Kick-off memo: robotic lawn mower

Owners of gardens up to 700 m² want a robotic mower, but many won't bury a boundary wire. We will build one that finds its own way without a wire, as a middle-priced product, at 30,000 a year. Processes and suppliers are open.

**Mowing**
- It must be able to cover 700 m² within one day.
- The cut is at least 180 mm wide. The owner sets its height by hand, from 25 mm or lower to 50 mm or higher, in steps of no more than 6 mm.
- The rated cutter speed is 3,000 rpm.
- Lawns have roots and lumps, and slopes of up to 25%.

**Power**
- It runs at 18 V, with a mean draw of 37 W while it mows, for 2.4 hours on a charge.
- It must fit our charging dock, which is already fixed. The dock gives 21 V and 3 A through two sprung contacts. They stand 104 mm apart and 155 mm above the ground, and press against the front of the mower.

**Safety**
- The cutter must stand still within 2 s after a person presses stop or lifts the mower.
- The mower must notice when it runs into something, and must not rely on its navigation for that.

**Environment**
- It lives outdoors, in sun and rain, and owners will hose the grass off it. Protection is IP45.

**Handling**
- It is at most 700 mm long, 420 mm wide and 275 mm high, so that it passes under shrubs and garden benches.
- It weighs at most 12 kg. One person carries it with one hand, and the handhold must take 105 N.
- The owner changes worn cutting edges at home with one simple tool.

Please come back with a layout, the load cases behind it, and a plain statement of which targets are met, which are missed and which still need a test.

The designer's answer:

I begin with the slope, because it sizes the drives. I budget 10.55 kg, or 103.5 N. On 25% the downhill pull is 25 N, and I allow 15 N for rolling through grass. Two wheels of 202 mm must give 40 N, so each needs 40 × 0.101 / 2 = 2.0 N m. A 20 W brushless motor on a 120:1 planetary gearbox is rated at 2.5 N m, with a peak of 4.5. It turns the wheel at 36 rpm, or 0.38 m/s. The gearmotor's 12 mm shaft carries the wheel 31 mm outside its front bearing. Three times the static 31 N bends it with 2.9 N m, or 17 MPa.

The peak torque sets a second load. If the cutting deck runs against a root, the wheels can push with 2 × 4.5 / 0.101 = 89 N. Everything that holds the deck must take that.

I put the driven wheels in front and two 80 mm casters at the tail. Casters in front would meet every lump first, and a small wheel stubs where a large one climbs. The price is grip: uphill, weight moves to the tail. I estimate that the front wheels then keep half of it, about 50 N, so 40 N of thrust needs a friction of 0.8. The tyres therefore carry three staggered rows of 24 lugs.

**A cutter that moves through a sealed floor**

A rigid steel bar of 200 × 40 × 2 mm weighs 126 g and stores about 20 J at 3,000 rpm. Three thin blades that swing on a disc hold under 1 J each, and fold back at a stone. They sweep 200 mm and pull on their screws with about 20 N. A 50 W motor, rated at 0.15 N m, drives the disc directly. The blades' shoulder screws tighten against steel nuts, so no plastic is clamped.

For the height, a single arm is the simplest. With the 122 mm that I have room for, lowering the deck by 25 mm tilts it 11.8°, and one edge of the cut hangs 41 mm below the other. Vertical slides stay level, but need long guides that grit can reach. I choose two equal U-shaped links, 20 mm apart in height, which keep the disc level and turn on pins inside the dry body. Their short spacing magnifies play, so the eyes are reamed to 5.00 mm for pins of 4.96. Eight clearances of 0.04 mm over 20 mm let the blade tips nod by ±0.8 mm.

A push of 89 N at the guard, some 108 mm under the lower pins, becomes 89 × 128 / 20 = 570 N in the lower link, or 285 N in each arm. Around the eye an arm has 28 mm², so it sees 10 MPa, against some 100 for moist glass-filled PA6. The motor cup's ears see more: 240 N on each upper eye bends them with 4.8 N m at the lower one, or 19 MPa, against some 70 for glass-filled PP.

A knob under the hatch turns a helical cam, which tilts a lever under the lower link. Nine clicks give cuts of 20 to 60 mm, 5 mm apart. The link only lies on the lever, so the deck can float up to 75 mm. Five ramps of 35° on the guard's front lift it over roots. A coil spring pushes the lower link up with 18 N at 23 mm from its pivot, and so carries 18 × 23 / 122 = 3.4 N of the deck's 9 N at a cut of 45 mm.

The motor hangs in a cup that passes through the floor. A sliding seal there would drag on grit, so an EPDM bellows with a 0.8 mm wall closes the gap. Over 55 mm of travel it pumps about 0.4 litre. The membrane vent passes 16 l/min at 12 mbar, so a full stroke needs about 1.5 s at that pressure, or 9 N on the bellows. The deck sinks with only 9 − 3.4 = 5.6 N, and takes about 2.5 s. The shaft leaves the cup through a two-lip seal behind a ledge. At 3,000 rpm its nitrile lips slide at 1.6 m/s, well within the 10 m/s or so that catalogues give nitrile, but on grease alone, so their life is to be tested.

**One dry room**

Sealing each board, motor and battery by itself means many housings and joints. Instead, a tub and lid of glass-filled PP form one room, with a silicone cord squeezed from 4 to 3 mm and all 14 screws outside it. The gearmotors enter from the sides on gasketed mounts, and the battery from below. The lid's four sockets and a fifth in the tub's front wall take every lead from outside. The stop button works through the lid by magnets.

Satellite positioning alone fails under trees, so a stereo camera looks forward from a pod. Its 5 W processor sits under a die-cast heat sink that fills a window in the lid. The fins have 0.031 m²; at 5 W/m²K they run about 32 K above the air under the shell.

The battery is a bought pack of 18 V and 6 Ah, or 108 Wh, because 37 W × 2.4 h = 89 Wh and the run needs a reserve.

**Stopping**

Each caster stem drops 8 mm when the tail is lifted, and its magnet leaves a Hall sensor. A lifted nose is left to the inertial sensor. The bumper slides 12 mm against two springs, from 12 to 28 N, and then meets rubber. Two magnets report its movement. The stop button latches in hardware and brakes all three motors.

**Making and servicing it**

At 30,000 a year, moulds pay for nearly all the plastic. Most of the skin is ASA, which stands sunlight; the hatch and the pod's two windows are polycarbonate. The tub and cup are PP-GF30, and the links, wheel rims and caster forks PA6-GF30. Blades are cropped from coil, their screws are cold-headed, and the disc's hub is turned, because its bore and face must run true.

The tub is filled first: gearmotors, main board, casters, then the deck, already pinned to its bracket. Bellows and guard go on from below. The lid is plugged in and screwed down, then battery, cover, bumper, disc and wheels follow. The blade motor's lead has a free loop for the deck's travel. Leads to lid and cover are long enough to lift either one while it is plugged in. The owner changes blades from below with a 2.5 mm hex key.

**Where it stands against the memo**

- Finding its way without a wire: to be tested, above all under trees.
- 700 m² in a day: 0.38 m/s × 0.2 m is 273 m²/h, or about 220 with overlap. That is 3.2 hours, so two charges. To be tested.
- Cut: met, 200 mm wide, 20 to 60 mm high in 5 mm steps. About 90 mm stays uncut along a wall, because the cutter lies on the centreline, well inside the skirt.
- Cutter speed: met by the motor's rating of 3,000 rpm.
- Slope of 25%: met in torque, 2.0 of 2.5 N m. Grip on wet grass is to be tested, but plain tyres find far less than 0.8 there: unless the lugs do much better, weight must move forward, the battery's first, or the tyres need spikes.
- Roots and lumps: to be tested.
- 37 W and 2.4 hours: to be tested. A pack of 90 Wh would leave no reserve, and if the spindle seal's estimated 2.5 W came on top, the run would fall to 2.3 hours. So the pack has cells of 3 Ah instead of 2.5: 108 Wh / 39.5 W = 2.7 hours. They cost more, and above 100 Wh the pack ships as full dangerous goods. Nor do they lower the draw: if it tests above 37 W, the mower must drive more slowly, for which the day leaves time.
- Dock: met in spacing and height. The contacts lie 104 mm apart, and their front faces run from 150 to 161 mm above the ground. They stand 27 mm behind the bumper's nose, so I must ask you how far the dock's contacts reach.
- Standstill within 2 s: I estimate 1.8 s. To be tested, as is the detection of a lifted nose.
- Noticing a collision: to be tested in front, where the bumper feels what it meets between about 60 and 104 mm above the ground. Missed for anything higher or lower, at the flanks or behind, where nothing feels a touch. Shell and skirt must float on sprung mounts with Hall sensors that feel a push from any side, and the wheel motors' current and the inertial sensor must reveal what blocks the mower lower down, even when the tyres slip. The mounts must also carry the handhold's load and keep the stop button's magnets in range of their sensors, or a touch latches the stop; shell and skirt need more room round wheels, contacts and the height knob's shaft.
- IP45, with sun and rain: to be tested.
- Size: met, 621 × 380 × 247 mm. Mass: met, 10.55 kg.
- Handhold of 105 N: the hand lifts under the shell's tail. The rear pair of shell screws sees 105 × 282 / 116 = 255 N, which their bosses carry: 128 N on 43 mm² each is 3 MPa, against some 40 for ASA. The 3 mm shell at the grip is to be tested.
- Changing blades with one tool: met.
- Price: not costed.

One more doubt is my own choice: the hatch turns on grooved pins pressed into polycarbonate, which may crack with time. Before release, its lugs must be redrawn to hold the pins without a press fit.

The model that follows doesn't have the floating cover or the new hatch lugs yet. The release waits for both, for trial touches at all sides and heights, on wet grass too, and for a full run on one charge.

design.py (build123d, millimetres) builds the pieces and their assembly, and ends with product, the parts list, where each made piece names the folder of its shop programs. Its other words: bodies: what moves as one, the first standing still; joins: how the copies of a body hold; joints: a tree, each at 0 in the pose drawn; holds_by: the pair that keeps a setting, or hand, or load; lifted: off the floor for this move; stops: copies that meet at the end of a range; loops: pins that close a linkage; couples: gears, screws, belts and cables; rolls: how it runs on the floor; springs: their two ends; cables: drawn only; order: each copy with the way it comes from, and how far; show: about six seconds of the product at work; along: threaded on before the wire is fixed; bends: pressed aside as the other moves; yearly: how many are made in a year; spec: the ratings, loads, sizes and flows of such a product; turn: leaves its place by turning; drives: what moves each axis; unit: two parts of one bought reducer or screw. Part 1 of 4:

FILE: design.py
"""Wire-free robotic lawn mower. x: to the mower's right, y: forward, z: up. The drive axle lies at y = 0."""
import math
from bisect import bisect
from functools import cache

from build123d import *


SIDES = (-1, 1)


def both(half):
    """A symmetric outline from its right half."""
    return [*half, *[(-x, *rest) for x, *rest in reversed(half) if x]]


def twins(spots):
    """Each spot on the left and on the right."""
    return [(side * x, *rest) for x, *rest in spots for side in SIDES]


def oblong(x0, x1, y0, y1, radius=0):
    return [(x0, y0, radius), (x1, y0, radius), (x1, y1, radius), (x0, y1, radius)]


def centred(size, grow=0, radius=0, y=0):
    return oblong(-size[0] / 2 - grow, size[0] / 2 + grow, y - size[1] / 2 - grow, y + size[1] / 2 + grow, radius)


def polar(radius, angle):
    return radius * math.cos(math.radians(angle)), radius * math.sin(math.radians(angle))


def ring_of(radius, count, first=0):
    return [polar(radius, first + 360 * k / count) for k in range(count)]


WALL = 3  # shell, roof, skirt and bumper
CHASSIS_WALL = 3.5
THIN = 2.5  # smaller mouldings
DRAFT = math.tan(math.radians(1))
PIN_DRAFT = math.tan(math.radians(0.6))  # bosses, ribs and bores
BOSS_D, PILOT_D, CLEAR_D, SCREW_L = 8, 3.1, 4.4, 13  # for thread-forming screws 3.9 x 13
SMALL_BOSS_D, SMALL_PILOT_D, SMALL_CLEAR_D, SMALL_SCREW_L = 6, 2.3, 3.2, 9.5  # for 2.9 x 9.5
AXLE_Z = 101
MAGNET_D, MAGNET_H = 6, 3
DOWEL_D, DOWEL_PLAY, PIN_SEAT_D = 3, 0.4, 2.92  # ISO 2338 dowels and ISO 8746 grooved pins

# The skin. Rows: y, and the heights at the stations across.
STATIONS = (0, 58, 96, 116, 150, 200)
TOP_ROWS = [(-420, 219, 216, 208, 202, 189, 168), (-360, 232, 229, 220, 213, 198, 175), (-300, 240, 236, 229, 221, 203, 176), (-230, 245, 241, 235, 228, 205, 173),
            (-170, 246, 243, 237, 229, 205, 173), (-110, 243, 240, 234, 225, 202, 172), (-55, 237, 234, 228, 217, 197, 170), (0, 226, 223, 217, 206, 188, 163),
            (50, 211, 208, 202, 192, 177, 152), (100, 188, 186, 180, 171, 156, 134), (150, 157, 154, 149, 143, 132, 118), (200, 129, 127, 124, 121, 114, 106)]
ARCH_Y, ARCH_R, ARCH_OPENING, ARCH_X, ARCH_BLEND = 2, 116, 110, 144, 14
# Plan of the shell's lower edge: x, y, and the shares that it takes of the tail's and the flank's slopes
NOSE_PLAN = [(0, 186, 0, 0), (58, 184, 0, 0), (106, 173, 0, 0), (147, 147, 0, 0), (184, 114, 0, 0)]
SIDE_PLAN = [(184, 114, 0, 0), (189, 60, 0, 0), (190, 0, 0, 0), (190, -60, 0, 0), (189, -112, 0, 0.2), (185, -156, 0, 0.5), (180, -204, 0, 0.75), (175, -254, 0, 0.9),
             (170, -300, 0.15, 1), (163, -332, 0.5, 1), (147, -358, 0.9, 1), (126, -377, 1, 0.9), (102, -390, 1, 0.7), (68, -401, 1, 0.45), (0, -409, 1, 0)]
SHELL_Z = 111
WALL_LEVELS = ((100, -1, 0, 0), (125, 1.2, 0, 0), (140, 1.5, 0, 0), (179, 3, 1, 8), (252, 6, 32, 23))  # height, lean, the tail's slope, the flank's slope
BUMP_LEVELS = ((101, -6.5, 0, 0), (141, -5, 0, 0), (144, -1.5, 0, 0), (147, -1, 0, 0), (156, 5, 0, 0))
BUMP = both([(134, 96), (98, 144, 14), (82, 165)])  # the swelling over the grip
GRIP_LIP = both([(58, 106), (70, 118)])
ROOF = both([(36, 118, 200), (70, 108, 40), (100, 72, 30), (101, -120, 900), (94, -240, 700), (84, -346, 26), (34, -358, 200)])
SEAM, GAP, LEDGE = 0.5, 0.3, 23
ROOF_SCREWS = twins([(87, 24, 196), (87, -110, 220), (80, -262, 220), (52, -339, 218)])  # x, y, seat
SHELL_SCREWS = twins([(143, -124, 186), (139, -240, 190), (104, 136, 138)])
BAND = both([(48, 185, 200), (79, 184, 10), (92, 196, 12), (104, 195, 12), (131, 183), (146, 188, 3), (128, 200, 60), (95, 212, 200), (45, 220, 300)])
BAND_LIP = both([(45, 214.5, 300), (95, 206.5, 200), (128, 192.5), (128, 195.5), (95, 210, 200), (45, 218, 300)])
BAND_SLOT = both([(45, 210, 300), (95, 202.5, 200), (130, 189.8), (130, 192.2), (95, 207, 200), (45, 215, 300)])
BAND_T, BAND_PEG_D, BAND_PEGS = 1.7, 3.5, [(0, 197), *twins([(66, 196)])]
RAIN_X, RAIN_Y, RAIN_PITCH, RAIN_SEAT, RAIN_T = 110, -212, 14, 228, 4
FIN_X, FIN_W, FIN_Y, FIN_TOP = 52, 13, (138, 166), 162

# Roof panel's well, hatch and stop button
WELL = both([(62, -26, 22), (63, -120, 900), (57.6, -254, 13)])
WELL_PLAY, WELL_BEVEL = 1.2, (5, 2)  # the bevel round its rear end: wide, deep
CONSOLE_Z, CONSOLE_Y, HINGE_FLOOR = 222, (-72, -227), 207
KEYPAD_Y, KEYPAD_SIZE, KEYPAD_HOLE_Y = -120, (84, 60, 1.2), -100
KNOB_Y, KNOB_D, KNOB_Z = -206, 36, (223, 237)
CLICKS, CLICK_ANGLE = range(-5, 4), 40  # cutting heights of 20 to 60
HATCH = both([(25, -70), (37, -65), (61.2, -65, 1), (61.8, -120, 900), (55.9, -249.5, 19)])
HATCH_PIVOT, HINGE_X, HATCH_LUG_X, HINGE_SCREWS = (-232.5, 232.5), (22, 26), (26.2, 30.2), twins([(10, -232)])
CATCH_Y, CATCH_Z, CATCH_SUNK = -81, 229, 3  # both magnets lie back from the catch, so that 10 N on the hatch's tail part them
BUTTON_END, BUTTON_FOOT, BUTTON_PROUD = -67, 217, 1.5
BUTTON_PLAN = both([(24, BUTTON_END), (36, -62), (80, -62), (80, 0)])
HUMP = both([(44, 229), (24, 246.5)])
HUMP_SIDE = [(-24, 228), (-31, 240), (-68, 246.8), (-68, 228)]
BUTTON_PIVOT, BUTTON_ARM_X, BUTTON_SWING = (-4, 211), (28, 32), 4
BUTTON_SPRINGS, BUTTON_MAGNETS, BUTTON_MAGNET_Z = twins([(15, -50)]), twins([(46, -52)]), 202.6
RETURN_SPRING = (10, 0.8, 24, 33, 7)  # outside, wire, fitted, free, coils

# Camera pod
POD = both([(30, 110, 150), (66, 100, 8), (67, 55, 6), (54, 38)])
POD_TOP, POD_EAVE, POD_BEVEL, POD_ROUND, VISOR_Z = 234.5, 229, 5, 3, 226
POD_FRONT = [(84, VISOR_Z), (58, 182)]  # where the window meets the hood, y and z
WINDOW_TOP, WINDOW_FOOT, WINDOW_T = both([(30, 108.5, 150), (65.5, 99, 8), (66.5, 40)]), both([(29, 98, 150), (63.5, 89, 8), (65, 40)]), 2
CAP = both([(49, 57, 8), (49, 12, 11)])
CAP_TOP, CAP_ROUND, CAP_SIDE = 236.5, 1, [(70, 190), (70, 250), (34, 250), (11, 224), (11, 190)]
CAP_PLATE, CAP_PLATE_T = both([(44, 53, 5), (44, 25.5, 6)]), 1.2
POD_SCREWS, CAP_SCREWS = twins([(53, 68, 213)]), twins([(37, 40, 220)])
CAMERA_SCREWS, MODEM_SCREWS = twins([(22, 69, 222)]), twins([(20, 40, 224)])
CAMERA_BOX, CAMERA_BASE = (41, 76, 90, 204), 60  # half width, back, front, underside
MODEM_BOX = (33, 24, 12)
POD_HOLE = (0, 56, 20)

# Skirt and bumper
SKIRT = both([(190, -60), (190, -346, 48), (142, -393, 80), (74, -420, 150), (25, -427, 300)])
SKIRT_TOP = 102
SKIRT_LEVELS = ((30, -0.3, -0.6), (96, 3, 5), (SKIRT_TOP, 19, 5))  # height, lean, the tail's slope
SKIRT_NOSE = both([(180, -103, 3), (204, -140), (204, -450)])
SKIRT_OPENING = both([(137, -40), (137, -262), (143.5, -270), (143.5, -324, 10), (72, -386, 10)])
SKIRT_EDGE = [(-20, 39.5), (-318, 39.5), (-326, 37), (-500, 37), (-500, 0), (-20, 0)]  # y, z
SKIRT_NOTCH = both([(59, 45), (86, 33)])
GRIP, GRIP_MOUTH = ((380, 69, 76.5), (445, 55, 60)), (101.5, 115)  # the grip's floor: behind the axle, half its width, its height
GRIP_SIDE = [(-389, 120), (-390.3, 50), (-450, 50), (-450, 120)]
TRAY, TRAY_DEPTH = both([(48, -394, 2), (46, -412, 3), (20, -416, 150)]), 1.5  # the recess in the grip's floor
APRON, APRON_Y = both([(46, 120), (44, 84, 6)]), (-395, -392)  # it hangs from the tub into the grip
SKIRT_ROUND, GRIP_ROUND = 5, 2.5
COMB = twins([(184, -338), (173, -359), (157, -376), (139, -389), (121, -399), (102, -407)])
SKIRT_SCREWS = twins([(146, -175), (150, -292), (111, -361)])
BUMPER = both([(45, 194, 200), (124, 189, 40), (189, 135, 8), (192, 60)])
BUMPER_BACK, BUMPER_Z, BUMPER_TRAVEL = 116, (60, 104), 12
BUMPER_LEVELS = ((58, 9), (70, 1), (100, 0), (106, 6))  # height, lean
BUMPER_RELIEF = both([(87, 132), (128, 101)])  # room for the tub
BUMPER_POSTS, BUMPER_POST_Z, BUMPER_SLOTS = [*twins([(120, 125)]), (0, 166)], 100.2, (8.7, 8.7, 12.4)  # the wide middle slot lets one corner give alone
BUMPER_SPRING_X, BUMPER_MAGNET_X, BUMPER_MAGNET_Y, BUMPER_AXIS_Z = 36, 60, 131.5, 85
BUFFER = (8, 6.7, 3)  # rubber on each magnet's boss cushions the end of the stroke

# Chassis tub and lid
TUB = both([(84, 118, 20), (122, 90, 20), (122, -250, 15), (140, -272, 15), (140, -322, 15), (70, -384, 15)])
TROUGH_Z, SUMP_Z, FLOOR_Z, RIM_Z = 66, 101, 118, 140
FLOOR_TOP, PARTING_Z = FLOOR_Z + CHASSIS_WALL, FLOOR_Z + WALL / 2
TUB_SIDE = [(140, 160), (140, TROUGH_Z), (-31, TROUGH_Z, 6), (-33, FLOOR_Z, 2), (-282, FLOOR_Z, 2), (-284, SUMP_Z, 4), (-410, SUMP_Z), (-410, 160)]
SHELF = both([(22, 173, 10), (68, 171, 10), (120, 148, 10), (137, 100, 10), (137, 40), (120, 40), (120, -40), (137, -40), (137, -105, 5), (155, -114, 6), (155, -324, 15), (72, -398, 15)])
LID_SCREWS = twins([(30, 126.5), (108, 111), (130.5, 52), (130.5, -60), (130.5, -190), (148.5, -314), (45, -392.5)])
MOUNT_X, MOUNT_PITCH, COLLAR_BORE, COLLAR_D, GASKET_T, GASKET_SET = 134, 48, 46, 53, 1.5, 1.2
MOUNT_SCREWS = [(u * MOUNT_PITCH / 2, v * MOUNT_PITCH / 2) for u in SIDES for v in SIDES]
TUNNEL, TUNNEL_TOP = oblong(-29, 29, -45, 4, 5), 100  # room for the guard's runners
SPRING_SEAT_Y = 120
CASTER_X, CASTER_Y, CASTER_TOWER = 123, -302, 128
STEM_RING, STEM_STEP_Z, STEM_CAP_Z, STEM_CAP_BORE = (16, 1.5), 123, 121, 18.4  # O-ring of the cap over each caster stem
BAY, BAY_TOP = oblong(-55, 55, -370, -294, 5), 151
CONNECTOR_AT, CONNECTOR, CONNECTOR_Z, CONNECTOR_EAR, CONNECTOR_DIP = (-34, -306), (12, 10), 162, 11, 6  # the pack plugs onto it as it goes in
BATTERY_SIZE, BATTERY_Y, BATTERY_Z, PAD_SIZE, PAD_X = (106, 72, 44), -332, 104.8, (20, 36, 3), 30
DOOR, DOOR_SCREWS = oblong(-72, 72, -378, -286, 8), twins([(65, -304), (65, -360)])
DOOR_RIB, DOOR_RIB_OFF, DOOR_RIB_ROOT = (138, 12, 2.4), 12, 1  # ribs under the door: long, high, thick; how far beside each screw they run; the radius at their roots
DOOR_GASKET_W, DOOR_GASKET_LIP, DOOR_GASKET_T, DOOR_SET = 5, 0.3, 2, 1.3  # closed-cell foam
MAIN_BOARD, MAIN_BOARD_Y, MAIN_BOARD_Z, BOARD_T = (160, 80), 71, 82, 1.6
MAIN_HOLES = [*twins([(75, -35), (75, 35)]), (0, 0)]
HALL_BOARD, HALL_SENSOR_X, HALL_PLUG_X, HALL_PEG_X, HALL_PEG_D = (38, 14), 15, -13.5, -7, 2.4  # its screw is at 0, and a peg clocks it
LIFT_BOARD_Z, STOP_BOARD_Z = 151, 194  # a Hall board lets the mower run only with its magnet 9 to 14 from the sensor
CONTACT_Y, CONTACT_Z, CONTACT_T, CONTACT_W, CONTACT_NOSE, TERMINAL_TURN = 129.5, 136, 0.6, 9, 12, 60
LID_FRONT, LID_TOP, LID_REAR, DOME_TOP, RADOME_TOP = 178, 199, 172, 218.5, 218
LID_SIDE = [(130, 130), (130, 148), (50, LID_FRONT, 20), (-28, LID_FRONT, 3), (-38, LID_TOP, 6), (-278, LID_TOP, 6), (-292, LID_REAR, 3), (-400, LID_REAR), (-400, 130)]
DOME, RADOME_Y, RADOME_D = oblong(-58, 58, -222, -118, 12), -318, 72
SEAL_INSET, SEAL_W, SEAL_H, SEAL_SQUEEZE, LID_EAR = -0.5, 4, 4, 1, 4.5
SOCKET_HOLE, SOCKET_PANEL, SOCKET_BACK = 10.2, 2, 7  # M8 panel sockets, IEC 61076-2-104, fitted from inside
PLUG_SEAT, PLUG_BEND, PLUG_ARM, PLUG_L = 1.5, 19, 24, 32  # their plugs, angled and straight
LID_SOCKETS = {"camera": (74, -12, LID_FRONT, 90), "modem": (-74, -12, LID_FRONT, 90), "keypad": (76, -152, LID_TOP, 90), "rain": (76, -180, LID_TOP, -90)}  # x, y, face, way of the lead
CHARGE_SOCKET, CHARGE_PANEL = Location((0, 114.68, 129.5), (-91, 0, 0)), 2.7  # square to the inside of the tub's front wall
FORKS, FORK_GAP = [*[(x, y, 137, 0) for x in (-90, -66, 90) for y in (-200, -60)], (4, -46, 151, 90)], 4.8  # they hold the leads: x, y, top, turn
VENT_AT, VENT_D = (-88, -165, LID_TOP), 32  # it passes what the bellows pumps
SINK, SINK_Y, SINK_Z, SINK_WINDOW, SINK_KERB = (122, 64), 9, LID_FRONT + 1.4, (90, 48), 1.5  # the heat sink shuts a window of the lid
SINK_FINS, SINK_PITCH, SINK_FIN, CAST_DRAFT = 13, 8, (3, 60, 20), 2  # a fin: thick, long, high
SINK_SCREWS, VISION_HOLES, SINK_TAP = twins([(56, -20), (56, 20)]), twins([(40, -19), (40, 19)]), 9.2
VISION_BOARD, VISION_TOP, PROCESSOR, THERMAL_PAD_T, THERMAL_PAD_SET = (100, 56), 169.5, (21, 4.5), 2, 1.5
ANTENNA_D, ANTENNA_Z, ANTENNA_SCREWS = 64, 204, twins([(28, RADOME_Y)])

# Wheel drives. Heights are taken outward along the axle from the tub's pad.
GEARBOX_D, GEARBOX_L, WHEEL_MOTOR_L, GEAR_RATIO = 42, 48, 44, 120
GEARBOX_PILOT, WHEEL_BEARING_D, GEARBOX_SCREWS = 22, 24, ring_of(17.5, 4)
MOUNT_SIZE, MOUNT_T, MOUNT_NOSE, WHEEL_BEARING_AT, WHEEL_SEAL_AT = 62, 3.5, 22, 2.2, 15
WHEEL_SHAFT_D, HEX_AF, HEX_FROM, HEX_TO = 12, 10, 24, 40

# Drive wheels. Heights are taken from the outer face.
WHEEL_X, WHEEL_W, TYRE_R, RIM_R, RIM_BORE_R = 188, 36, 91.3, 88.5, 85.8
LUGS, LUG_ROWS, LUG_FOOT, LUG_TIP = 24, ((-6, 0), (-18, 7.5), (-30, 0)), (7.5, 10), (3.2, 5.5)  # rows: height, turn
TYRE_STRETCH, TYRE_KEYS, TYRE_KEY = 0.6, 12, (0.8, 10)  # the tyre is stretched over the rim and keyed to it: high, wide
WEB_Z, WEB_T, HUB_TOP = -16.3, 3.4, -11
POCKETS, POCKET_TURN, POCKET_DEPTH, COVER_T = 5, -9, 11, 2.2
POCKET_MOUTH = [(81, -16), (82.5, 0), (81, 15), (50, 38), (20, 28), (20, -26)]  # radius, angle
POCKET_FLOOR = [(77, -10), (78, 0), (77, 11), (50, 12), (21, 14), (21, -14)]
HUB_BOSS = (44, 52)  # across, at the cover's face and at the pockets' floors
HUB_CAP_D, PEG_R, PEG_D = 30, 60, 4
HOOK_X, HOOK_W, HOOK_BARB = (13.2, 14.2), 6, 1.1  # the hub cap's two hooks

# Casters
CASTER_D, CASTER_W, CASTER_RIM_D, TRAIL, CASTER_DROP = 80, 30, 70, 18, 8
FORK_X, FORK_Z, FORK_TOP, FORK_PIN_Z = (16.2, 20.6), (83, 87), 100, 93
STEM_D, STEM_TOP, AXLE_D, AXLE_GRIP = 7.8, 140, 7.98, 20.4  # the stem drops freely in its pressed-in bushes, wet or dry
CLIP_T, GROOVE_W, CLIP_END = 0.7, 0.75, 2  # DIN 6799

# Cutting deck. It is drawn at a cut of 45, where the links lie level.
CUT_Z, CUT_STEP, FLOAT, CUT_D = 45, 5, 30, 200  # from any cut it floats up to 75, where the cup meets the lid
DECK_Y, PIVOT_Y, LINK_Z = -141, -263, (158, 178)
LINK_L = DECK_Y - PIVOT_Y
LINK_X, LINK_H, LINK_WEB = (39.2, 43.2), 12, (14, 31)
LINK_PIN_D, LINK_PIN_HEAD, LINK_PIN_GRIP = 4.96, (8, 1.6), 43.5
LINK_BORE, LINK_LEAD, LEVER_BORE = 5, 0.5, 5.2  # the eyes are reamed, so that the blades' tips nod by less than 1
LINK_CLIP, LINK_GROOVE_W = (4, 9, 0.7), 0.74  # DIN 6799: groove, outside, thickness
LINK_PIN_L = 2 * LINK_PIN_GRIP + LINK_GROOVE_W + CLIP_END
EAR_X, EAR_TOP, INNER_EAR_X = (34.5, 38.9), 185, (22.6, 26.4)
FLOAT_ANGLE = round(math.degrees(math.asin(FLOAT / LINK_L)), 1)
BRACKET_Z, BRACKET, BRACKET_SCREWS = 131, oblong(-39, 39, -281, -247, 4), twins([(16, -274), (16, -254)])
BRACKET_PEGS, BRACKET_PEG_D = twins([(29, -276.5)]), 3
BALANCE_Y, BALANCE_SPRING = -240, (13, 1.2, LINK_Z[0] - WALL / 2 - FLOOR_TOP, 50, 9)  # outside, wire, fitted, free, coils
WELL_Y, WELL_D, CLAMP_SCREWS = DECK_Y - 1.5, 88, ring_of(66, 6)
CUP_Z, CUP_RIM, CUP_R, GUARD_SCREWS = 70, 138, 35.5, ring_of(30.5, 4)
BLADE_MOTOR_D, BLADE_MOTOR_L, BLADE_MOTOR_PILOT, BLADE_MOTOR_SCREWS, SPINDLE_D, SPINDLE_END = 52, 52, 20, ring_of(16, 4, 45), 8, 54
SPINDLE_SHOULDER_D, SPINDLE_TAP = 10, 10  # an end screw draws the hub up against the shoulder
SPINDLE_SEAL_D, SPINDLE_SEAL_W, SPINDLE_LEAD = 19, 7, (0.3, 0.8)  # shaft seal DIN 3760 AS 10 x 19 x 7; the shoulder's lead-in for its lips: deep, long
SHIELD_BORE, SHIELD_T = 12, 1.5  # the ledge under the seal, which keeps grass and jets off its lip
MOTOR_SEAT_D, MOTOR_SEAT_RISE, MOTOR_BOSS_D = 50, 8, 9  # the middle of the cup's floor is raised over the seal
BLADE_MOTOR_Z = CUP_Z + MOTOR_SEAT_RISE + WALL
MOTOR_RING, MOTOR_GROOVE = (42, 1.5), (20.65, 22.85, 1.15)  # O-ring under the motor; its groove's radii and depth
BELLOWS_R, BELLOWS_T, BELLOWS_LEGS, BELLOWS_BEND = (41.5, 56), 0.8, 9, 0.5  # EPDM of 50 Shore A; the last is the radius inside each fold
BELLOWS_LIP_R, BELLOWS_BEAD = 61, 0.4
GUARD_R, GUARD_TOP, GUARD_RIM, GUARD_TEETH = 105.5, CUP_Z - GASKET_SET, 50, 36
RUNNERS, RUNNER_R, RUNNER_SLOPE = (-40, -10, 0, 10, 40), 140, 35  # ramps on the front teeth, which lift the deck over what it meets
DISC_R, DISC_Z, DISC_DISH = 85, 45.6, 8
HUB_Z = DISC_Z + DISC_DISH + WALL
HUB_LEVELS, HUB_SCREWS, HUB_SET_Z = ((-3, 14), (0, 14), (0, 36), (5.5, 36), (5.5, 18), (12.4, 18)), ring_of(13.5, 3, 90), 9
BLADE, BLADE_HOLE, BLADE_PIVOT_R, BLADE_BEVEL, BLADE_LAND = (35, 18, 0.6), 6.3, 75, 2, 0.05
BLADE_TIP = round(math.sqrt((CUT_D / 2) ** 2 - (BLADE[1] / 2) ** 2), 1) - BLADE_PIVOT_R
BLADE_SCREW = (9.5, 2.2, 6, 4.5, 6.5)  # head, its height, shoulder, its height, length of the M4 thread
BLADE_NUT_Z = DISC_Z + 3.3  # the shoulder passes through blade and disc, and is tightened on the steel nut
BLADE_SOCKET, BLADE_RELIEF = (2.5, 1.8), (3.1, 0.9)

# Height setting
CAM_R, CAM_T, CAM_HUB_D, CAM_HUB = 23, 4.5, 13, (142, 168)
CAM_RISE = CUT_STEP * (KNOB_Y - PIVOT_Y) / LINK_L / CLICK_ANGLE  # for each degree
LEVER_HUB, LEVER_X, FINGER_D, FINGER_PLAY, FINGER_X = (26.8, 34.1), (28.5, 32.5), (4, 6.5), 0.45, 17.5  # the upper finger carries the deck
CLICK_Z, CLICK_FOOT, CLICK_STOP_R, GRIP_L = 131, 122, (16, 20), 7.8
SHAFT_D, SHAFT_Z, SHAFT_FLAT, SHAFT_KNOB_Z, SHAFT_BOSS_Z = 8, (124, 233), 2.5, 222, 205
SHAFT_RING, SHAFT_CLIP_Z = (210, 212.1, 5.7), 203.8  # groove of the O-ring 5.5 x 1.5
DETENT_X, DETENT_L, DETENT_Z, DETENT_T, DETENT_W, NOTCH_DEPTH = -20, 30, 137, 0.4, 6.4, 1.5

# Where the plugs stand on the boards, from each board's middle
MAIN_PLUGS = {"battery": (-73, -20), "charge": (-73, 20), "left wheel": (-34, -34), "blade": (9, -34), "right wheel": (52, -34), "stop A": (75, -22), "stop B": (75, -11),
              "lift left": (75, 0), "lift right": (75, 11), "rain": (75, 21), "keypad": (36, 35), "vision": (-22, 35)}
VISION_PLUGS = {"main": (-27, 24.5), "modem": (-8, 24.5), "camera": (8, 24.5), "antenna": (10, -24.5)}


# ---------------------------------------------------------------- sketches and features that many pieces share
def outline(corners, inset=0, z=0):
    """A closed outline through corners (x, y, radius), moved in by inset. Radii that would overlap are cut back."""
    points = [Vector(c[0], c[1], z) for c in corners]
    sides = [b - a for a, b in zip(points, points[1:] + points[:1])]
    hand = math.copysign(1, sum(p.cross(side).Z for p, side in zip(points, sides)))
    bends = [math.atan2(sides[k - 1].cross(side).Z, sides[k - 1].dot(side)) for k, side in enumerate(sides)]
    radii = [c[2] if len(c) > 2 else 0 for c in corners]
    runs = [radius * math.tan(abs(bend) / 2) for radius, bend in zip(radii, bends)]
    room = [min(1, 0.95 * side.length / (a + b)) if a + b else 1 for side, a, b in zip(sides, runs, runs[1:] + runs[:1])]
    turns = []
    for k, bend in enumerate(bends):
        come, go = sides[k - 1].normalized(), sides[k].normalized()
        left = Vector(-come.Y - go.Y, come.X + go.X).normalized()
        tip = points[k] + left * (hand * inset / math.cos(bend / 2))
        radius = max(radii[k] * min(room[k - 1], room[k]) - inset * math.copysign(1, bend * hand), 0.4) if radii[k] else 0
        run = radius * math.tan(abs(bend) / 2)
        turns.append((tip - come * run, tip + left * math.copysign(radius / math.cos(bend / 2) - radius, bend), tip + go * run, radius))
    edges = []
    for (start, middle, end, radius), following in zip(turns, turns[1:] + turns[:1]):
        edges += [Edge.make_three_point_arc(start, middle, end)] if radius else []
        edges.append(Edge.make_line(end, following[0]))
    return Wire(edges)


ALONG_X = Plane.YZ  # sketched in (y, z), extruded along x
ALONG_Y = Plane.XZ  # sketched in (x, z), extruded toward the tail


def slab(corners, *levels, on=Plane.XY):
    """An extrusion of the outline through levels: heights, or (height, inset) for draft, steps and chamfers."""
    levels = [level if isinstance(level, tuple) else (level, 0) for level in levels]
    if len(levels) == 2 and levels[0][1] == levels[1][1]:
        return Solid.extrude(Face(on * outline(corners, levels[0][1], levels[0][0])), on.z_dir * (levels[1][0] - levels[0][0]))
    return Solid.make_loft([on * outline(corners, inset, z) for z, inset in levels], ruled=True)


def drafted(corners, root, tip, inset=0, slope=DRAFT, on=Plane.XY):
    """An extrusion that narrows from root to tip."""
    return slab(corners, (root, inset), (tip, inset + slope * abs(tip - root)), on=on)


def block(x0, x1, y0, y1, z0, z1):
    return Solid.make_box(abs(x1 - x0), abs(y1 - y0), abs(z1 - z0), Plane((min(x0, x1), min(y0, y1), min(z0, z1))))


def turned(profile, x=0, y=0, on=Plane.XY):
    """The closed profile (radius, height), revolved about the upright through x, y."""
    section = Face(Wire.make_polygon([(x + r, y, z) for r, z in profile]))
    return Solid.revolve(section, 360, Axis((x, y, 0), (0, 0, 1))).transform_shape(on.reverse_transform)


def rod(x, y, *levels, on=Plane.XY):
    """A round through levels (height, diameter)."""
    return turned([(0, levels[0][0]), *[(d / 2, z) for z, d in levels], (0, levels[-1][0])], x, y, on)


def hole(x, y, z0, z1, d, on=Plane.XY):
    return rod(x, y, (z0, d), (z1, d), on=on)


def boss(x, y, tip, root, d=BOSS_D, on=Plane.XY):
    """A round that has d at its tip and grows toward its root."""
    return rod(x, y, (tip, d), (root, d + 2 * PIN_DRAFT * abs(root - tip)), on=on)


def pilot(x, y, mouth, end, d=PILOT_D, on=Plane.XY):
    """A cored hole with a lead-in, d at its mouth."""
    way = math.copysign(1, end - mouth)
    return rod(x, y, (mouth - way * 0.2, d + 1.2), (mouth + way * 0.4, d), (end, d - 2 * PIN_DRAFT * abs(end - mouth)), on=on)


def rib(a, b, root, tip, thick=2):
    """A drafted rib from a to b, of that thickness at its root."""
    across = Vector(a[1] - b[1], b[0] - a[0]).normalized() * (thick / 2)
    corners = [(p[0] + s * across.X, p[1] + s * across.Y) for p, s in ((a, 1), (a, -1), (b, -1), (b, 1))]
    return drafted(corners, root, tip, slope=PIN_DRAFT)


def spigot(x, y, root, shoulder, tip, seat=12, core=7.6, on=Plane.XY):
    """Crossed ribs that seat a coil spring on their shoulder and centre it."""
    arms = [rib((x - u * d / 2, y - v * d / 2), (x + u * d / 2, y + v * d / 2), root, end, 1.5 + 2 * PIN_DRAFT * abs(tip - root))
            for d, end in ((seat + 2 * PIN_DRAFT * abs(shoulder - root), shoulder), (core + 2 * PIN_DRAFT * abs(tip - root), tip)) if end != root for u, v in ((1, 0), (0, 1))]
    return arms[0].fuse(*arms[1:]).clean().transform_shape(on.reverse_transform)


def magnet_pocket(x, y, mouth, end, on=Plane.XY):
    """A seat for a magnet, and the cored hole behind it."""
    way = math.copysign(1, end - mouth)
    floor = mouth + way * (MAGNET_H + 0.1)
    behind = [(floor, 5), (end, 5 - 2 * PIN_DRAFT * abs(end - floor))] if abs(end - mouth) > 5 else []
    return rod(x, y, (mouth - way * 0.2, MAGNET_D + 1), (mouth + way * 0.3, MAGNET_D + 0.06), (floor, MAGNET_D + 0.06), *behind, on=on)


def tower(x, y, root, seat):
    """A hollow post whose screw goes up through its top: its outside and its bore."""
    return boss(x, y, seat, root, 14), rod(x, y, (root - 4, 9.4 + 2 * PIN_DRAFT * (seat - root + 1.5)), (seat - THIN, 9.4), (seat - THIN, CLEAR_D), (seat + 1, CLEAR_D))


def hexagon(flats, x=0, y=0, first=0):
    return [(x + u, y + v) for u, v in ring_of(flats / math.sqrt(3), 6, first)]


def pair(solid):
    """A feature and its twin on the other side."""
    return [solid, solid.mirror(Plane.YZ)]


def cut(*tools):
    add(list(tools), mode=Mode.SUBTRACT)


def faired(knots, values, at):
    """The value at a place on a fair curve through the given ones."""
    k = min(max(bisect(knots, at) - 1, 0), len(knots) - 2)
    rates = [(b - a) / (v - u) for a, b, u, v in zip(values, values[1:], knots, knots[1:])]
    steps = [v - u for u, v in zip(knots, knots[1:])]
    slopes = [rates[0], *((p * h + q * g) / (g + h) for p, q, g, h in zip(rates, rates[1:], steps, steps[1:])), rates[-1]]
    t, h = (at - knots[k]) / steps[k], steps[k]
    return (1 + 2 * t) * (1 - t) ** 2 * values[k] + t * (1 - t) ** 2 * h * slopes[k] + t * t * (3 - 2 * t) * values[k + 1] + t * t * (t - 1) * h * slopes[k + 1]


# ---------------------------------------------------------------- the skin
@cache
def top_line(x):
    across = [-s for s in STATIONS[:0:-1]] + list(STATIONS)
    return [faired(across, row[:1:-1] + row[1:], x) for row in TOP_ROWS]


def top_z(x, y):
    """Height of the skin: the fair roof and shoulders, and the wheel arch blended into them."""
    body = faired([row[0] for row in TOP_ROWS], top_line(abs(x)), y)
    radius = ARCH_R - max(ARCH_X - abs(x), 0) ** 2 / 60
    flank = 0.88 * radius  # where the arch runs out along its tangent
    arch = AXLE_Z + (math.sqrt(radius ** 2 - min(abs(y - ARCH_Y), flank) ** 2) - 1.85 * max(abs(y - ARCH_Y) - flank, 0) if radius > 0 else -ARCH_R)
    return max(body, arch) + max(ARCH_BLEND - abs(body - arch), 0) ** 2 / (4 * ARCH_BLEND)


@cache
def top(depth=0):
    """All that lies under the skin, less depth: a loft through side profiles."""
    ys = [-420, -380, -340, -300, -260, -220, -185, -155, -130, -112, -98, -85, -70, -50, -26, 0, 26, 50, 68, 82, 93, 103, 113, 125, 140, 160, 180, 200]
    sections = []
    for x in range(-200, 201, 10):
        points = []
        for y in ys:
            slope_x, slope_y = (top_z(x + 3, y) - top_z(x - 3, y)) / 6, (top_z(x, y + 4) - top_z(x, y - 4)) / 8
            step = depth * math.hypot(1, slope_x, slope_y) / (1 + slope_y ** 2)
            points.append(Vector(x, y + step * slope_y, top_z(x, y) - step))
        crown = Edge.make_spline(points, parameters=ys, scale=False)
        feet = [points[-1], Vector(x, points[-1].Y, 80), Vector(x, points[0].Y, 80), points[0]]
        sections.append(Wire([crown, *(Edge.make_line(a, b) for a, b in zip(feet, feet[1:]))]))
    return Solid.make_loft(sections)


def lowered(solid, by):
    return solid.moved(Location((0, 0, -by)))


def plan(z, inset, tail, flank):
    """The shell's outline at one height."""
    edges = []
    for rows in (both(NOSE_PLAN[::-1])[::-1], both(SIDE_PLAN)):
        spots, run, points = [Vector(row[:2]) for row in rows], [0], []
        for k, (x, y, tail_share, flank_share) in enumerate(rows):
            way = (spots[k + 1] - spots[k]).normalized() + (spots[k] - spots[k - 1]).normalized() if 0 < k < len(rows) - 1 else None
            inward = Vector(way.Y, -way.X).normalized() if way else Vector(-math.copysign(1, x), -0.5)
            points.append(Vector(x - math.copysign(flank_share * flank, x), y + tail_share * tail, z) + inward * inset)
            run += [run[-1] + (spots[k] - spots[k - 1]).length] if k else []
        edges.append(Edge.make_spline(points, parameters=run, scale=False))
    return Wire(edges)


@cache
def walls(depth=0, levels=WALL_LEVELS):
    """All that lies inside the side walls, less depth."""
    return Solid.make_loft([plan(z - depth * (k == 0), lean + depth, tail + 0.3 * depth * bool(tail), flank) for k, (z, lean, tail, flank) in enumerate(levels)], ruled=True)


@cache
def skin(depth=0):
    """The body of the shell, less depth."""
    with BuildPart() as body:
        add(walls(depth))
        add(top(depth), mode=Mode.INTERSECT)
        add(walls(depth, tuple((z - 0.7 * depth, *rest) for z, *rest in BUMP_LEVELS)) & slab(BUMP, (340, depth), (430, depth), on=ALONG_Y))
    return body.part


def shell_rim(rise=0):
    """What lies below the shell's lower edge and inside its wheel openings."""
    below = block(-300, 300, -520, 300, 20, SHELL_Z + rise) - slab(GRIP_LIP, (385, rise), (520, rise), on=ALONG_Y)
    return below + pair(hole(ARCH_Y, AXLE_Z, 150, 300, 2 * (ARCH_OPENING + rise), ALONG_X))


def rain_plan():
    return oblong(RAIN_X - 5.5, RAIN_X + 5.5, RAIN_Y - RAIN_PITCH, RAIN_Y + RAIN_PITCH, 5)


def fin_plan(x):
    return oblong(x - FIN_W / 2, x + FIN_W / 2, *FIN_Y, 2)


def make_shell():
    with BuildPart() as room:
        add(skin(WALL))
        cut(slab(ROOF, (150, -SEAM - WALL), (260, -SEAM - WALL)) - lowered(top(WALL), WALL + GAP))  # ledge under the roof panel
        cut(*[boss(x, y, seat - THIN, seat + 25, 14) for x, y, seat in ROOF_SCREWS], *[boss(x, y, seat, seat + 35) for x, y, seat in SHELL_SCREWS])
        cut(drafted(rain_plan(), 245, RAIN_SEAT - THIN, -3))
    with BuildPart() as shell:
        add(skin())
        cut(slab(ROOF, (150, -SEAM), (260, -SEAM)) - lowered(top(WALL), GAP))  # recess for the roof panel
        cut(slab(BAND, (315, -SEAM), (430, -SEAM), on=ALONG_Y) - walls(BAND_T + 0.1))  # recess for the tail band
        cut(room.part)
        cut(shell_rim(), slab(ROOF, (150, LEDGE), (260, LEDGE)), drafted(rain_plan(), 245, RAIN_SEAT, -0.9), *[slab(fin_plan(side * FIN_X), (125, -2.5), (180, -2.5)) for side in SIDES])
        cut(*[rod(x, y, (seat - 4, CLEAR_D), (seat, CLEAR_D), (seat, 9), (seat + 25, 9.6)) for x, y, seat in ROOF_SCREWS],
            *[pilot(x, y, seat, round(top_z(x, y)) - 4) for x, y, seat in SHELL_SCREWS],
            *[hole(x, z, 360, 420, BAND_PEG_D, ALONG_Y) for x, z in BAND_PEGS],
            *[hole(RAIN_X, RAIN_Y + side * RAIN_PITCH / 2, 220, 230, 3.4) for side in SIDES])
    return shell.part


def make_tail_band():
    with BuildPart() as band:
        add(slab(BAND, (315, -0.2), (430, 0.9), on=ALONG_Y) & walls())
        add(slab(BAND_LIP, (315, -0.6), (430, 0.5), on=ALONG_Y) & walls(-1.8))
        cut(walls(BAND_T) - [hole(x, z, 360, 420, BAND_PEG_D - 0.5, ALONG_Y) for x, z in BAND_PEGS], walls(BAND_T + 1.8))
        cut(slab(BAND_SLOT, (315, 0.3), (430, -0.8), on=ALONG_Y))
    return band.part


def make_rain_pad():
    with BuildPart() as pad:
        add(slab([(x - RAIN_X, y - RAIN_Y, r) for x, y, r in rain_plan()], (0, 0), (RAIN_T - 0.6, 0.1), (RAIN_T, 0.7)))
        with Locations(*[(0, side * RAIN_PITCH / 2, RAIN_T) for side in SIDES]):
            CounterSinkHole(1.7, 3.4, counter_sink_angle=90)
    return pad.part


# ---------------------------------------------------------------- roof panel, hatch and stop button
def well(grow=0):
    """The room under the hatch: the console, and the pocket that the hatch's tail dips into."""
    front, back = CONSOLE_Y
    side = [(front + 0.4, 260), (front, CONSOLE_Z), (back, CONSOLE_Z), (back - 0.5, HINGE_FLOOR), (-270, HINGE_FLOOR), (-270, 260)]
    return slab(WELL, (200, 0.6 - grow), (256, -0.1 - grow)) & slab(side, (-80, -grow), (80, -grow), on=ALONG_X)


def well_bevel():
    """A wedge that follows the skin round the well's rear end, and runs out along its sides."""
    (wide, deep), (side, back, radius) = WELL_BEVEL, WELL[2]
    stations = [(side + 1, back + radius + 22, 0, -0.3), (side + 0.5, back + radius + 11, 0, 0.2),
                *[(side - radius + u, back + radius + v, angle, share) for angle, share in ((0, 0.6), (-30, 0.9), (-60, 1), (-90, 1)) for u, v in [polar(radius, angle)]], (13, back, -90, 1)]
    sections = []
    for x, y, angle, share in stations + [(-x, y, 180 - angle, share) for x, y, angle, share in stations[::-1]]:
        spot, out = Vector(x, y, top_z(x, y) - share * deep), Vector(polar(1, angle))
        sections.append(Wire.make_polygon([spot + out * (k * wide) + Vector(0, 0, rise * deep) for k, rise in ((-0.4, -0.4), (1.4, 1.4), (-0.4, 2))]))
    return Solid.make_loft(sections)


def lug(pivot, x0, x1, root, radius=5):
    """A drafted lug that hangs from root round a pivot along x."""
    y, z = pivot
    side = [(y - radius - 2, root), (y - radius, z - radius, radius - 0.2), (y + radius, z - radius, radius - 0.2), (y + radius + 2, root)]
    return slab(side, x0 - 1, x1 + 1, on=ALONG_X) & drafted(oblong(x0, x1, y - 20, y + 20), root, z - radius - 1, slope=PIN_DRAFT)


def make_roof_panel():
    posts = [tower(x, y, 190, seat) for x, y, seat in POD_SCREWS + CAP_SCREWS]
    with BuildPart() as room:
        add(top(WALL))
        cut(well(THIN), *[boss(x, y, seat, seat + 25) for x, y, seat in ROOF_SCREWS], *pair(lug(BUTTON_PIVOT, BUTTON_ARM_X[1] + 0.3, BUTTON_ARM_X[1] + 4, 230)))
    with BuildPart() as roof:
        add(slab(ROOF, 150, 260) & top())
        add([post for post, _ in posts])  # pedestals of the pod
        cut(room.part)
        cut(well() - boss(0, CATCH_Y, CATCH_Z, CONSOLE_Z - 1, 9.5))
        cut(well_bevel())
        cut(slab(WELL, (CONSOLE_Z, 0.1), (256, -0.3)) & block(-80, 80, CONSOLE_Y[0] + THIN + 1, 0, 200, 260))  # opening of the stop button
        cut(block(-62.5, 62.5, CONSOLE_Y[0] - 1, CONSOLE_Y[0] + 5, CATCH_Z, 260))  # the hatch passes over the console's front wall
        cut(*[bore for _, bore in posts], *[pilot(x, y, seat, round(top_z(x, y)) - 3) for x, y, seat in ROOF_SCREWS], hole(*POD_HOLE[:2], 190, 220, POD_HOLE[2]))
        cut(hole(0, KNOB_Y, 215, 225, 14), hole(0, KEYPAD_HOLE_Y, 215, 225, 10), hole(0, CATCH_Y, CONSOLE_Z - 3, CATCH_Z - CATCH_SUNK - MAGNET_H, MAGNET_D + 1),
            magnet_pocket(0, CATCH_Y, CATCH_Z - CATCH_SUNK - MAGNET_H - 0.1, CATCH_Z - CATCH_SUNK),
            *[hole(x, y, 200, 210, 5) for x, y in twins([(40, -238)])],  # drains
            *[hole(x, y, 200, 210, CLEAR_D) for x, y in HINGE_SCREWS], *pair(hole(*BUTTON_PIVOT, 30, 40, DOWEL_D + DOWEL_PLAY, ALONG_X)))
        with BuildSketch(Plane.XY.offset(CONSOLE_Z)):  # the scale of cutting heights
            with Locations((0, KNOB_Y)), PolarLocations(KNOB_D / 2 + 1, len(CLICKS), 90 + CLICKS[0] * CLICK_ANGLE):
                Rectangle(3, 1.2)
        extrude(amount=-0.4, mode=Mode.SUBTRACT)
    return roof.part


def make_hatch():
    with BuildPart() as room:
        add(top(WALL))
        cut(boss(0, CATCH_Y, CATCH_Z, 250, 9.5), *pair(lug(HATCH_PIVOT, *HATCH_LUG_X, 250, 3.5)))
    with BuildPart() as hatch:
        add(slab(HATCH, 210, 260) & top())
        cut(room.part)
        cut(hole(0, CATCH_Y, CATCH_Z - 1, CATCH_Z + CATCH_SUNK, MAGNET_D + 1), magnet_pocket(0, CATCH_Y, CATCH_Z + CATCH_SUNK, CATCH_Z + 7),
            *pair(hole(*HATCH_PIVOT, 20, 35, DOWEL_D, ALONG_X)))  # to ISO 8746: only the pins' ridges grip the PC
    return hatch.part


def make_hatch_hinge():
    y, z = HATCH_PIVOT
    side = [(y - 3.9, HINGE_FLOOR), (y - 3.5, z + 3.5, 3.2), (y + 3.5, z + 3.5, 3.2), (y + 4.5, HINGE_FLOOR)]
    with BuildPart() as hinge:
        add(pair(slab(side, 15, 35, on=ALONG_X) & drafted(oblong(HINGE_X[0] - 0.2, HINGE_X[1] + 0.2, y - 10, y + 10), HINGE_FLOOR, z + 5, slope=PIN_DRAFT)))
        add([rib((-HINGE_X[0] - 1, HINGE_SCREWS[0][1]), (HINGE_X[0] + 1, HINGE_SCREWS[0][1]), HINGE_FLOOR, HINGE_FLOOR + 11, 3), *[boss(*spot, HINGE_FLOOR + 13, HINGE_FLOOR) for spot in HINGE_SCREWS]])
        cut(hole(y, z, -30, 30, DOWEL_D + DOWEL_PLAY, ALONG_X), *[pilot(*spot, HINGE_FLOOR, HINGE_FLOOR + 11.2) for spot in HINGE_SCREWS])
    return hinge.part


def button_body(depth=0):
    """The stop button's outside, less depth: its wings follow the roof, and its middle stands up."""
    with BuildPart() as body:
        add(block(-70, 70, -70, -20, 200, 260) & lowered(top(), depth - BUTTON_PROUD))
        add(slab(HUMP, (20, depth), (70, depth), on=ALONG_Y) & slab([(y, z - 4 * (z < 230)) for y, z in HUMP_SIDE], (-50, depth), (50, depth), on=ALONG_X))
        add(drafted(WELL, BUTTON_FOOT - depth, 250, WELL_PLAY + depth) & drafted(BUTTON_PLAN, BUTTON_FOOT - depth, 250, depth), mode=Mode.INTERSECT)
    return body.part


def make_stop_button():
    y, z = BUTTON_PIVOT
    arm_side = [(y + 5.5, BUTTON_FOOT + 1), (y + 5, z - 5, 4.5), (-20, z - 5), (-45, BUTTON_FOOT - 1), (-45.5, 250), (-20, 250), (-20, BUTTON_FOOT + 1)]
    arm_plan = oblong(*BUTTON_ARM_X, -60, 10)
    with BuildPart() as room:
        add(button_body(2))
        cut(*[spigot(x, y, 250, LID_TOP + RETURN_SPRING[2], LID_TOP + RETURN_SPRING[2] - 4) for x, y in BUTTON_SPRINGS])
    with BuildPart() as button:
        add(button_body())
        cut(room.part)
        add(pair(slab(arm_side, 20, 40, on=ALONG_X) & drafted(arm_plan, 250, z - 6, -0.35, PIN_DRAFT) & (button_body(1) + block(-70, 70, -70, 20, 200, BUTTON_FOOT + 1))))
        add([boss(x, y, BUTTON_MAGNET_Z, top_z(x, y) + BUTTON_PROUD - 1.2, 9) for x, y in BUTTON_MAGNETS])
        add(block(-12, 12, BUTTON_END + 1, BUTTON_END - 9, BUTTON_FOOT, CONSOLE_Z - THIN))  # tab that stops it under the console
        cut(*[magnet_pocket(x, y, BUTTON_MAGNET_Z, 232) for x, y in BUTTON_MAGNETS], *pair(hole(*BUTTON_PIVOT, 25, 35, PIN_SEAT_D, ALONG_X)))
    return button.part


# ---------------------------------------------------------------- camera pod
def pod_body(depth=0):
    return slab(POD, (180 - depth, depth - 0.8), (POD_EAVE - 0.4 * depth, depth), (POD_TOP - depth, POD_BEVEL + 0.4 * depth))


def pod_mouth(grow=0):
    return slab([*POD_FRONT, (58, 150), (160, 150), (160, VISOR_Z)], (-120, -grow), (120, -grow), on=ALONG_X)


def window_body(depth=0):
    return Solid.make_loft([outline(WINDOW_FOOT, depth, 180 - depth), outline(WINDOW_TOP, depth, VISOR_Z + 1 + depth)], ruled=True)


def cap_body(depth=0):
    return drafted(CAP, 200 - depth, CAP_TOP - 1.4 * depth, depth) & slab(CAP_SIDE, (-60, depth), (60, depth), on=ALONG_X)


def make_pod_hood():
    with BuildPart() as hood:
        add(pod_body())
        fillet(hood.edges().filter_by(Plane.XY).filter_by_position(Axis.Z, VISOR_Z, POD_TOP + 1), POD_ROUND)
        cut(pod_body(THIN), pod_mouth(), drafted(CAP, 200, 240, -0.4))
        cut(lowered(top(), -GAP))
        add([boss(x, y, seat, POD_TOP - 1) for x, y, seat in POD_SCREWS] + [boss(x, y, seat, POD_TOP - 1, SMALL_BOSS_D) for x, y, seat in CAMERA_SCREWS])
        cut(*[pilot(x, y, seat, POD_TOP - 2) for x, y, seat in POD_SCREWS], *[pilot(x, y, seat, POD_TOP - 2, SMALL_PILOT_D) for x, y, seat in CAMERA_SCREWS])
    return hood.part


def make_camera_window():
    with BuildPart() as window:
        add(window_body() & pod_mouth(-0.05))
        cut(window_body(WINDOW_T))
        cut(lowered(top(), -GAP))
    return window.part

def make_pod_cap():
    with BuildPart() as cap:
        add(cap_body())
        fillet(cap.faces().filter_by(GeomType.PLANE).sort_by(Axis.Z)[-1].edges(), CAP_ROUND)
        cut(cap_body(THIN), slab(CAP_PLATE, (CAP_TOP - CAP_PLATE_T, -0.3), (240, -0.3)))
        cut(lowered(top(), -GAP))
        add([boss(x, y, seat, CAP_TOP - 2) for x, y, seat in CAP_SCREWS] + [boss(x, y, seat, CAP_TOP - 2, SMALL_BOSS_D) for x, y, seat in MODEM_SCREWS])
        cut(*[pilot(x, y, seat, CAP_TOP - 3) for x, y, seat in CAP_SCREWS], *[pilot(x, y, seat, CAP_TOP - 3, SMALL_PILOT_D) for x, y, seat in MODEM_SCREWS])
    return cap.part


def make_antenna_window():
    with BuildPart() as pane:
        with BuildSketch():
            add(Face(outline(CAP_PLATE)))
        extrude(amount=CAP_PLATE_T, dir=(0, 0, 1))
    return pane.part


# ---------------------------------------------------------------- skirt and bumper
def grip(grow=0):
    trough = Solid.make_loft([ALONG_Y * outline(both([(half, floor, 9), GRIP_MOUTH]), -grow, back) for back, half, floor in GRIP], ruled=True)
    return trough & slab(GRIP_SIDE, (-120, -grow), (120, -grow), on=ALONG_X)


def skirt_body(depth=0):
    shoulder = SKIRT_LEVELS[1][0] - 0.8 * depth
    with BuildPart() as body:
        add(Solid.make_loft([outline([(x, y + tail * (y < -340), *r) for x, y, *r in SKIRT], lean + depth * (1 - 0.3 * (k == 2)), z - depth * (1 - 0.2 * (k == 1)))
                             for k, (z, lean, tail) in enumerate(SKIRT_LEVELS)], ruled=True))
        fillet(body.edges().filter_by_position(Axis.Z, shoulder - 0.1, shoulder + 0.1), SKIRT_ROUND - depth)
        add(drafted(SKIRT_NOSE, 20, 110, depth), mode=Mode.INTERSECT)
        cut(grip(depth))
        if not depth:
            fillet(body.edges(Select.NEW).filter_by_position(Axis.Y, -450, GRIP_SIDE[0][0] - 0.4), GRIP_ROUND)
        cut(lowered(grip(depth), TRAY_DEPTH) & drafted(TRAY, 85, 55, -0.3 - depth))
    return body.part


def skirt_rim(rise=0):
    """What lies below the skirt's lower edge and inside its opening."""
    return slab(SKIRT_EDGE, (-260, -rise), (260, -rise), on=ALONG_X) + [slab(SKIRT_NOTCH, (380, -rise), (500, -rise), on=ALONG_Y), drafted(SKIRT_OPENING, 10, 103, -1 - rise, PIN_DRAFT)]


def make_skirt():
    with BuildPart() as skirt:
        add(skirt_body())
        cut(skirt_body(WALL), skirt_rim())
        edge = outline([(x, y - 0.1, *r) for x, y, *r in SKIRT], WALL / 2)
        add([boss(spot.X, spot.Y, 33, 37.5, 2.6) for spot in (edge.closest_points(Vector(x, y))[0] for x, y in COMB)])  # teeth under the corners
        cut(*[hole(x, y, 95, 105, CLEAR_D + 0.6) for x, y in SKIRT_SCREWS], *[hole(x, y, 95, 105, 14) for x, y, _ in SHELL_SCREWS if y < 0])
    return skirt.part


def bumper_body(depth=0):
    """The bumper is drawn off its mould forward, so its top and its underside close in toward the nose."""
    low, high = BUMPER_Z
    side = [(50, low - 1), (200, low + 1), (200, high - 0.8), (50, high + 0.8)]
    return slab(BUMPER, *[(z + depth * (0.5 if z < 80 else -0.5), lean + depth) for z, lean in BUMPER_LEVELS]) & slab(side, (-200, depth), (200, depth), on=ALONG_X)


def bumper_slots():
    """The slots of its posts, and the holes through which a driver reaches the shell's front screws."""
    return [*[slab(oblong(x - wide / 2, x + wide / 2, y - 4, y + 4 + BUMPER_TRAVEL, 1), 99, 107) for (x, y), wide in zip(BUMPER_POSTS, BUMPER_SLOTS)], *[hole(x, y, 99, 107, 10) for x, y, _ in SHELL_SCREWS if y > 0]]


def make_bumper():
    with BuildPart() as room:
        add(bumper_body(WALL))
        for side in SIDES:
            cut(spigot(side * BUMPER_SPRING_X, BUMPER_AXIS_Z, -196, -SPRING_SEAT_Y - RETURN_SPRING[2], 4 - SPRING_SEAT_Y - RETURN_SPRING[2], on=ALONG_Y),
                boss(side * BUMPER_MAGNET_X, BUMPER_AXIS_Z, -BUMPER_MAGNET_Y, -196, 9, ALONG_Y))
    with BuildPart() as bumper:
        add(bumper_body())
        cut(room.part, block(-200, 200, 40, BUMPER_BACK, 50, 110), slab(BUMPER_RELIEF, 95, 110), slab(BUMPER, (50, 19), (66, 19)), *bumper_slots())
        cut(*[magnet_pocket(side * BUMPER_MAGNET_X, BUMPER_AXIS_Z, -BUMPER_MAGNET_Y, -188, ALONG_Y) for side in SIDES])
    return bumper.part


# ---------------------------------------------------------------- chassis
def sector(inner, outer, start, end, x=0, y=0):
    return [(x + u, y + v) for u, v in (polar(inner, start), polar(outer, start), polar(outer, end), polar(inner, end))]


def lift_post(side, along=0):
    """Where the screw of a caster's Hall board stands, or a spot so far along the board: the sensor lies over the stem."""
    return side * (CASTER_X - HALL_SENSOR_X + along), CASTER_Y


def stop_post(x, y, along=0):
    return x + math.copysign(HALL_SENSOR_X - along, x), y


def peg(x, y, root, seat, d, seat_d):
    """A locating peg with a lead-in, on its seat."""
    way = math.copysign(1, seat - root)
    return rod(x, y, (root, seat_d + 2 * PIN_DRAFT * abs(seat - root)), (seat, seat_d), (seat, d), (seat + 2 * way, d - 0.05), (seat + 2.6 * way, d - 0.8))


def cable_fork(x, y, tip, turn):
    return [rib((side * (FORK_GAP / 2 + 1), -3), (side * (FORK_GAP / 2 + 1), 3), PARTING_Z, tip).moved(Location((x, y, 0), turn)) for side in SIDES]


def connector_plan():
    (x, y), (width, depth) = CONNECTOR_AT, CONNECTOR
    return oblong(x - width / 2, x + width / 2, y - depth / 2, y + depth / 2, 2)


def connector_screws():
    return [(CONNECTOR_AT[0] + side * CONNECTOR_EAR, CONNECTOR_AT[1]) for side in SIDES]


def socket_seat(x, y, face):
    """A socket's hole, with the wall thinned from below to the panel that it grips."""
    return rod(x, y, (face - CHASSIS_WALL - 1, SOCKET_HOLE + 7), (face - SOCKET_PANEL, SOCKET_HOLE + 5), (face - SOCKET_PANEL, SOCKET_HOLE), (face + 1, SOCKET_HOLE))


def charge_seat(length=6):
    """The charging socket's hole in the tub's front wall, and the flat for its nut."""
    _, y, z = CHARGE_SOCKET.position
    return hole(0, z, 0.5 - y, -y - length, SOCKET_HOLE, ALONG_Y) + (hole(0, z, -y, -y - length, 14.6, ALONG_Y) - CHARGE_SOCKET * block(-9, 9, -9, 9, -2, CHARGE_PANEL))


def tunnel(grow=0):
    return slab(TUNNEL, (TROUGH_Z - 2, -1.2 - grow), (TUNNEL_TOP + grow, -grow))


def tub_room(depth=CHASSIS_WALL):
    return (slab(TUB, (TROUGH_Z - 1, depth + 1.4), (PARTING_Z, depth), (RIM_Z + 5, depth - 0.45)) & slab(TUB_SIDE, (-160, depth), (160, depth), on=ALONG_X)) - tunnel(depth)


def bay(grow=0):
    return slab(BAY, (SUMP_Z - 1 + 2 * bool(grow), -grow), (BAY_TOP + grow, 0.9 - grow))
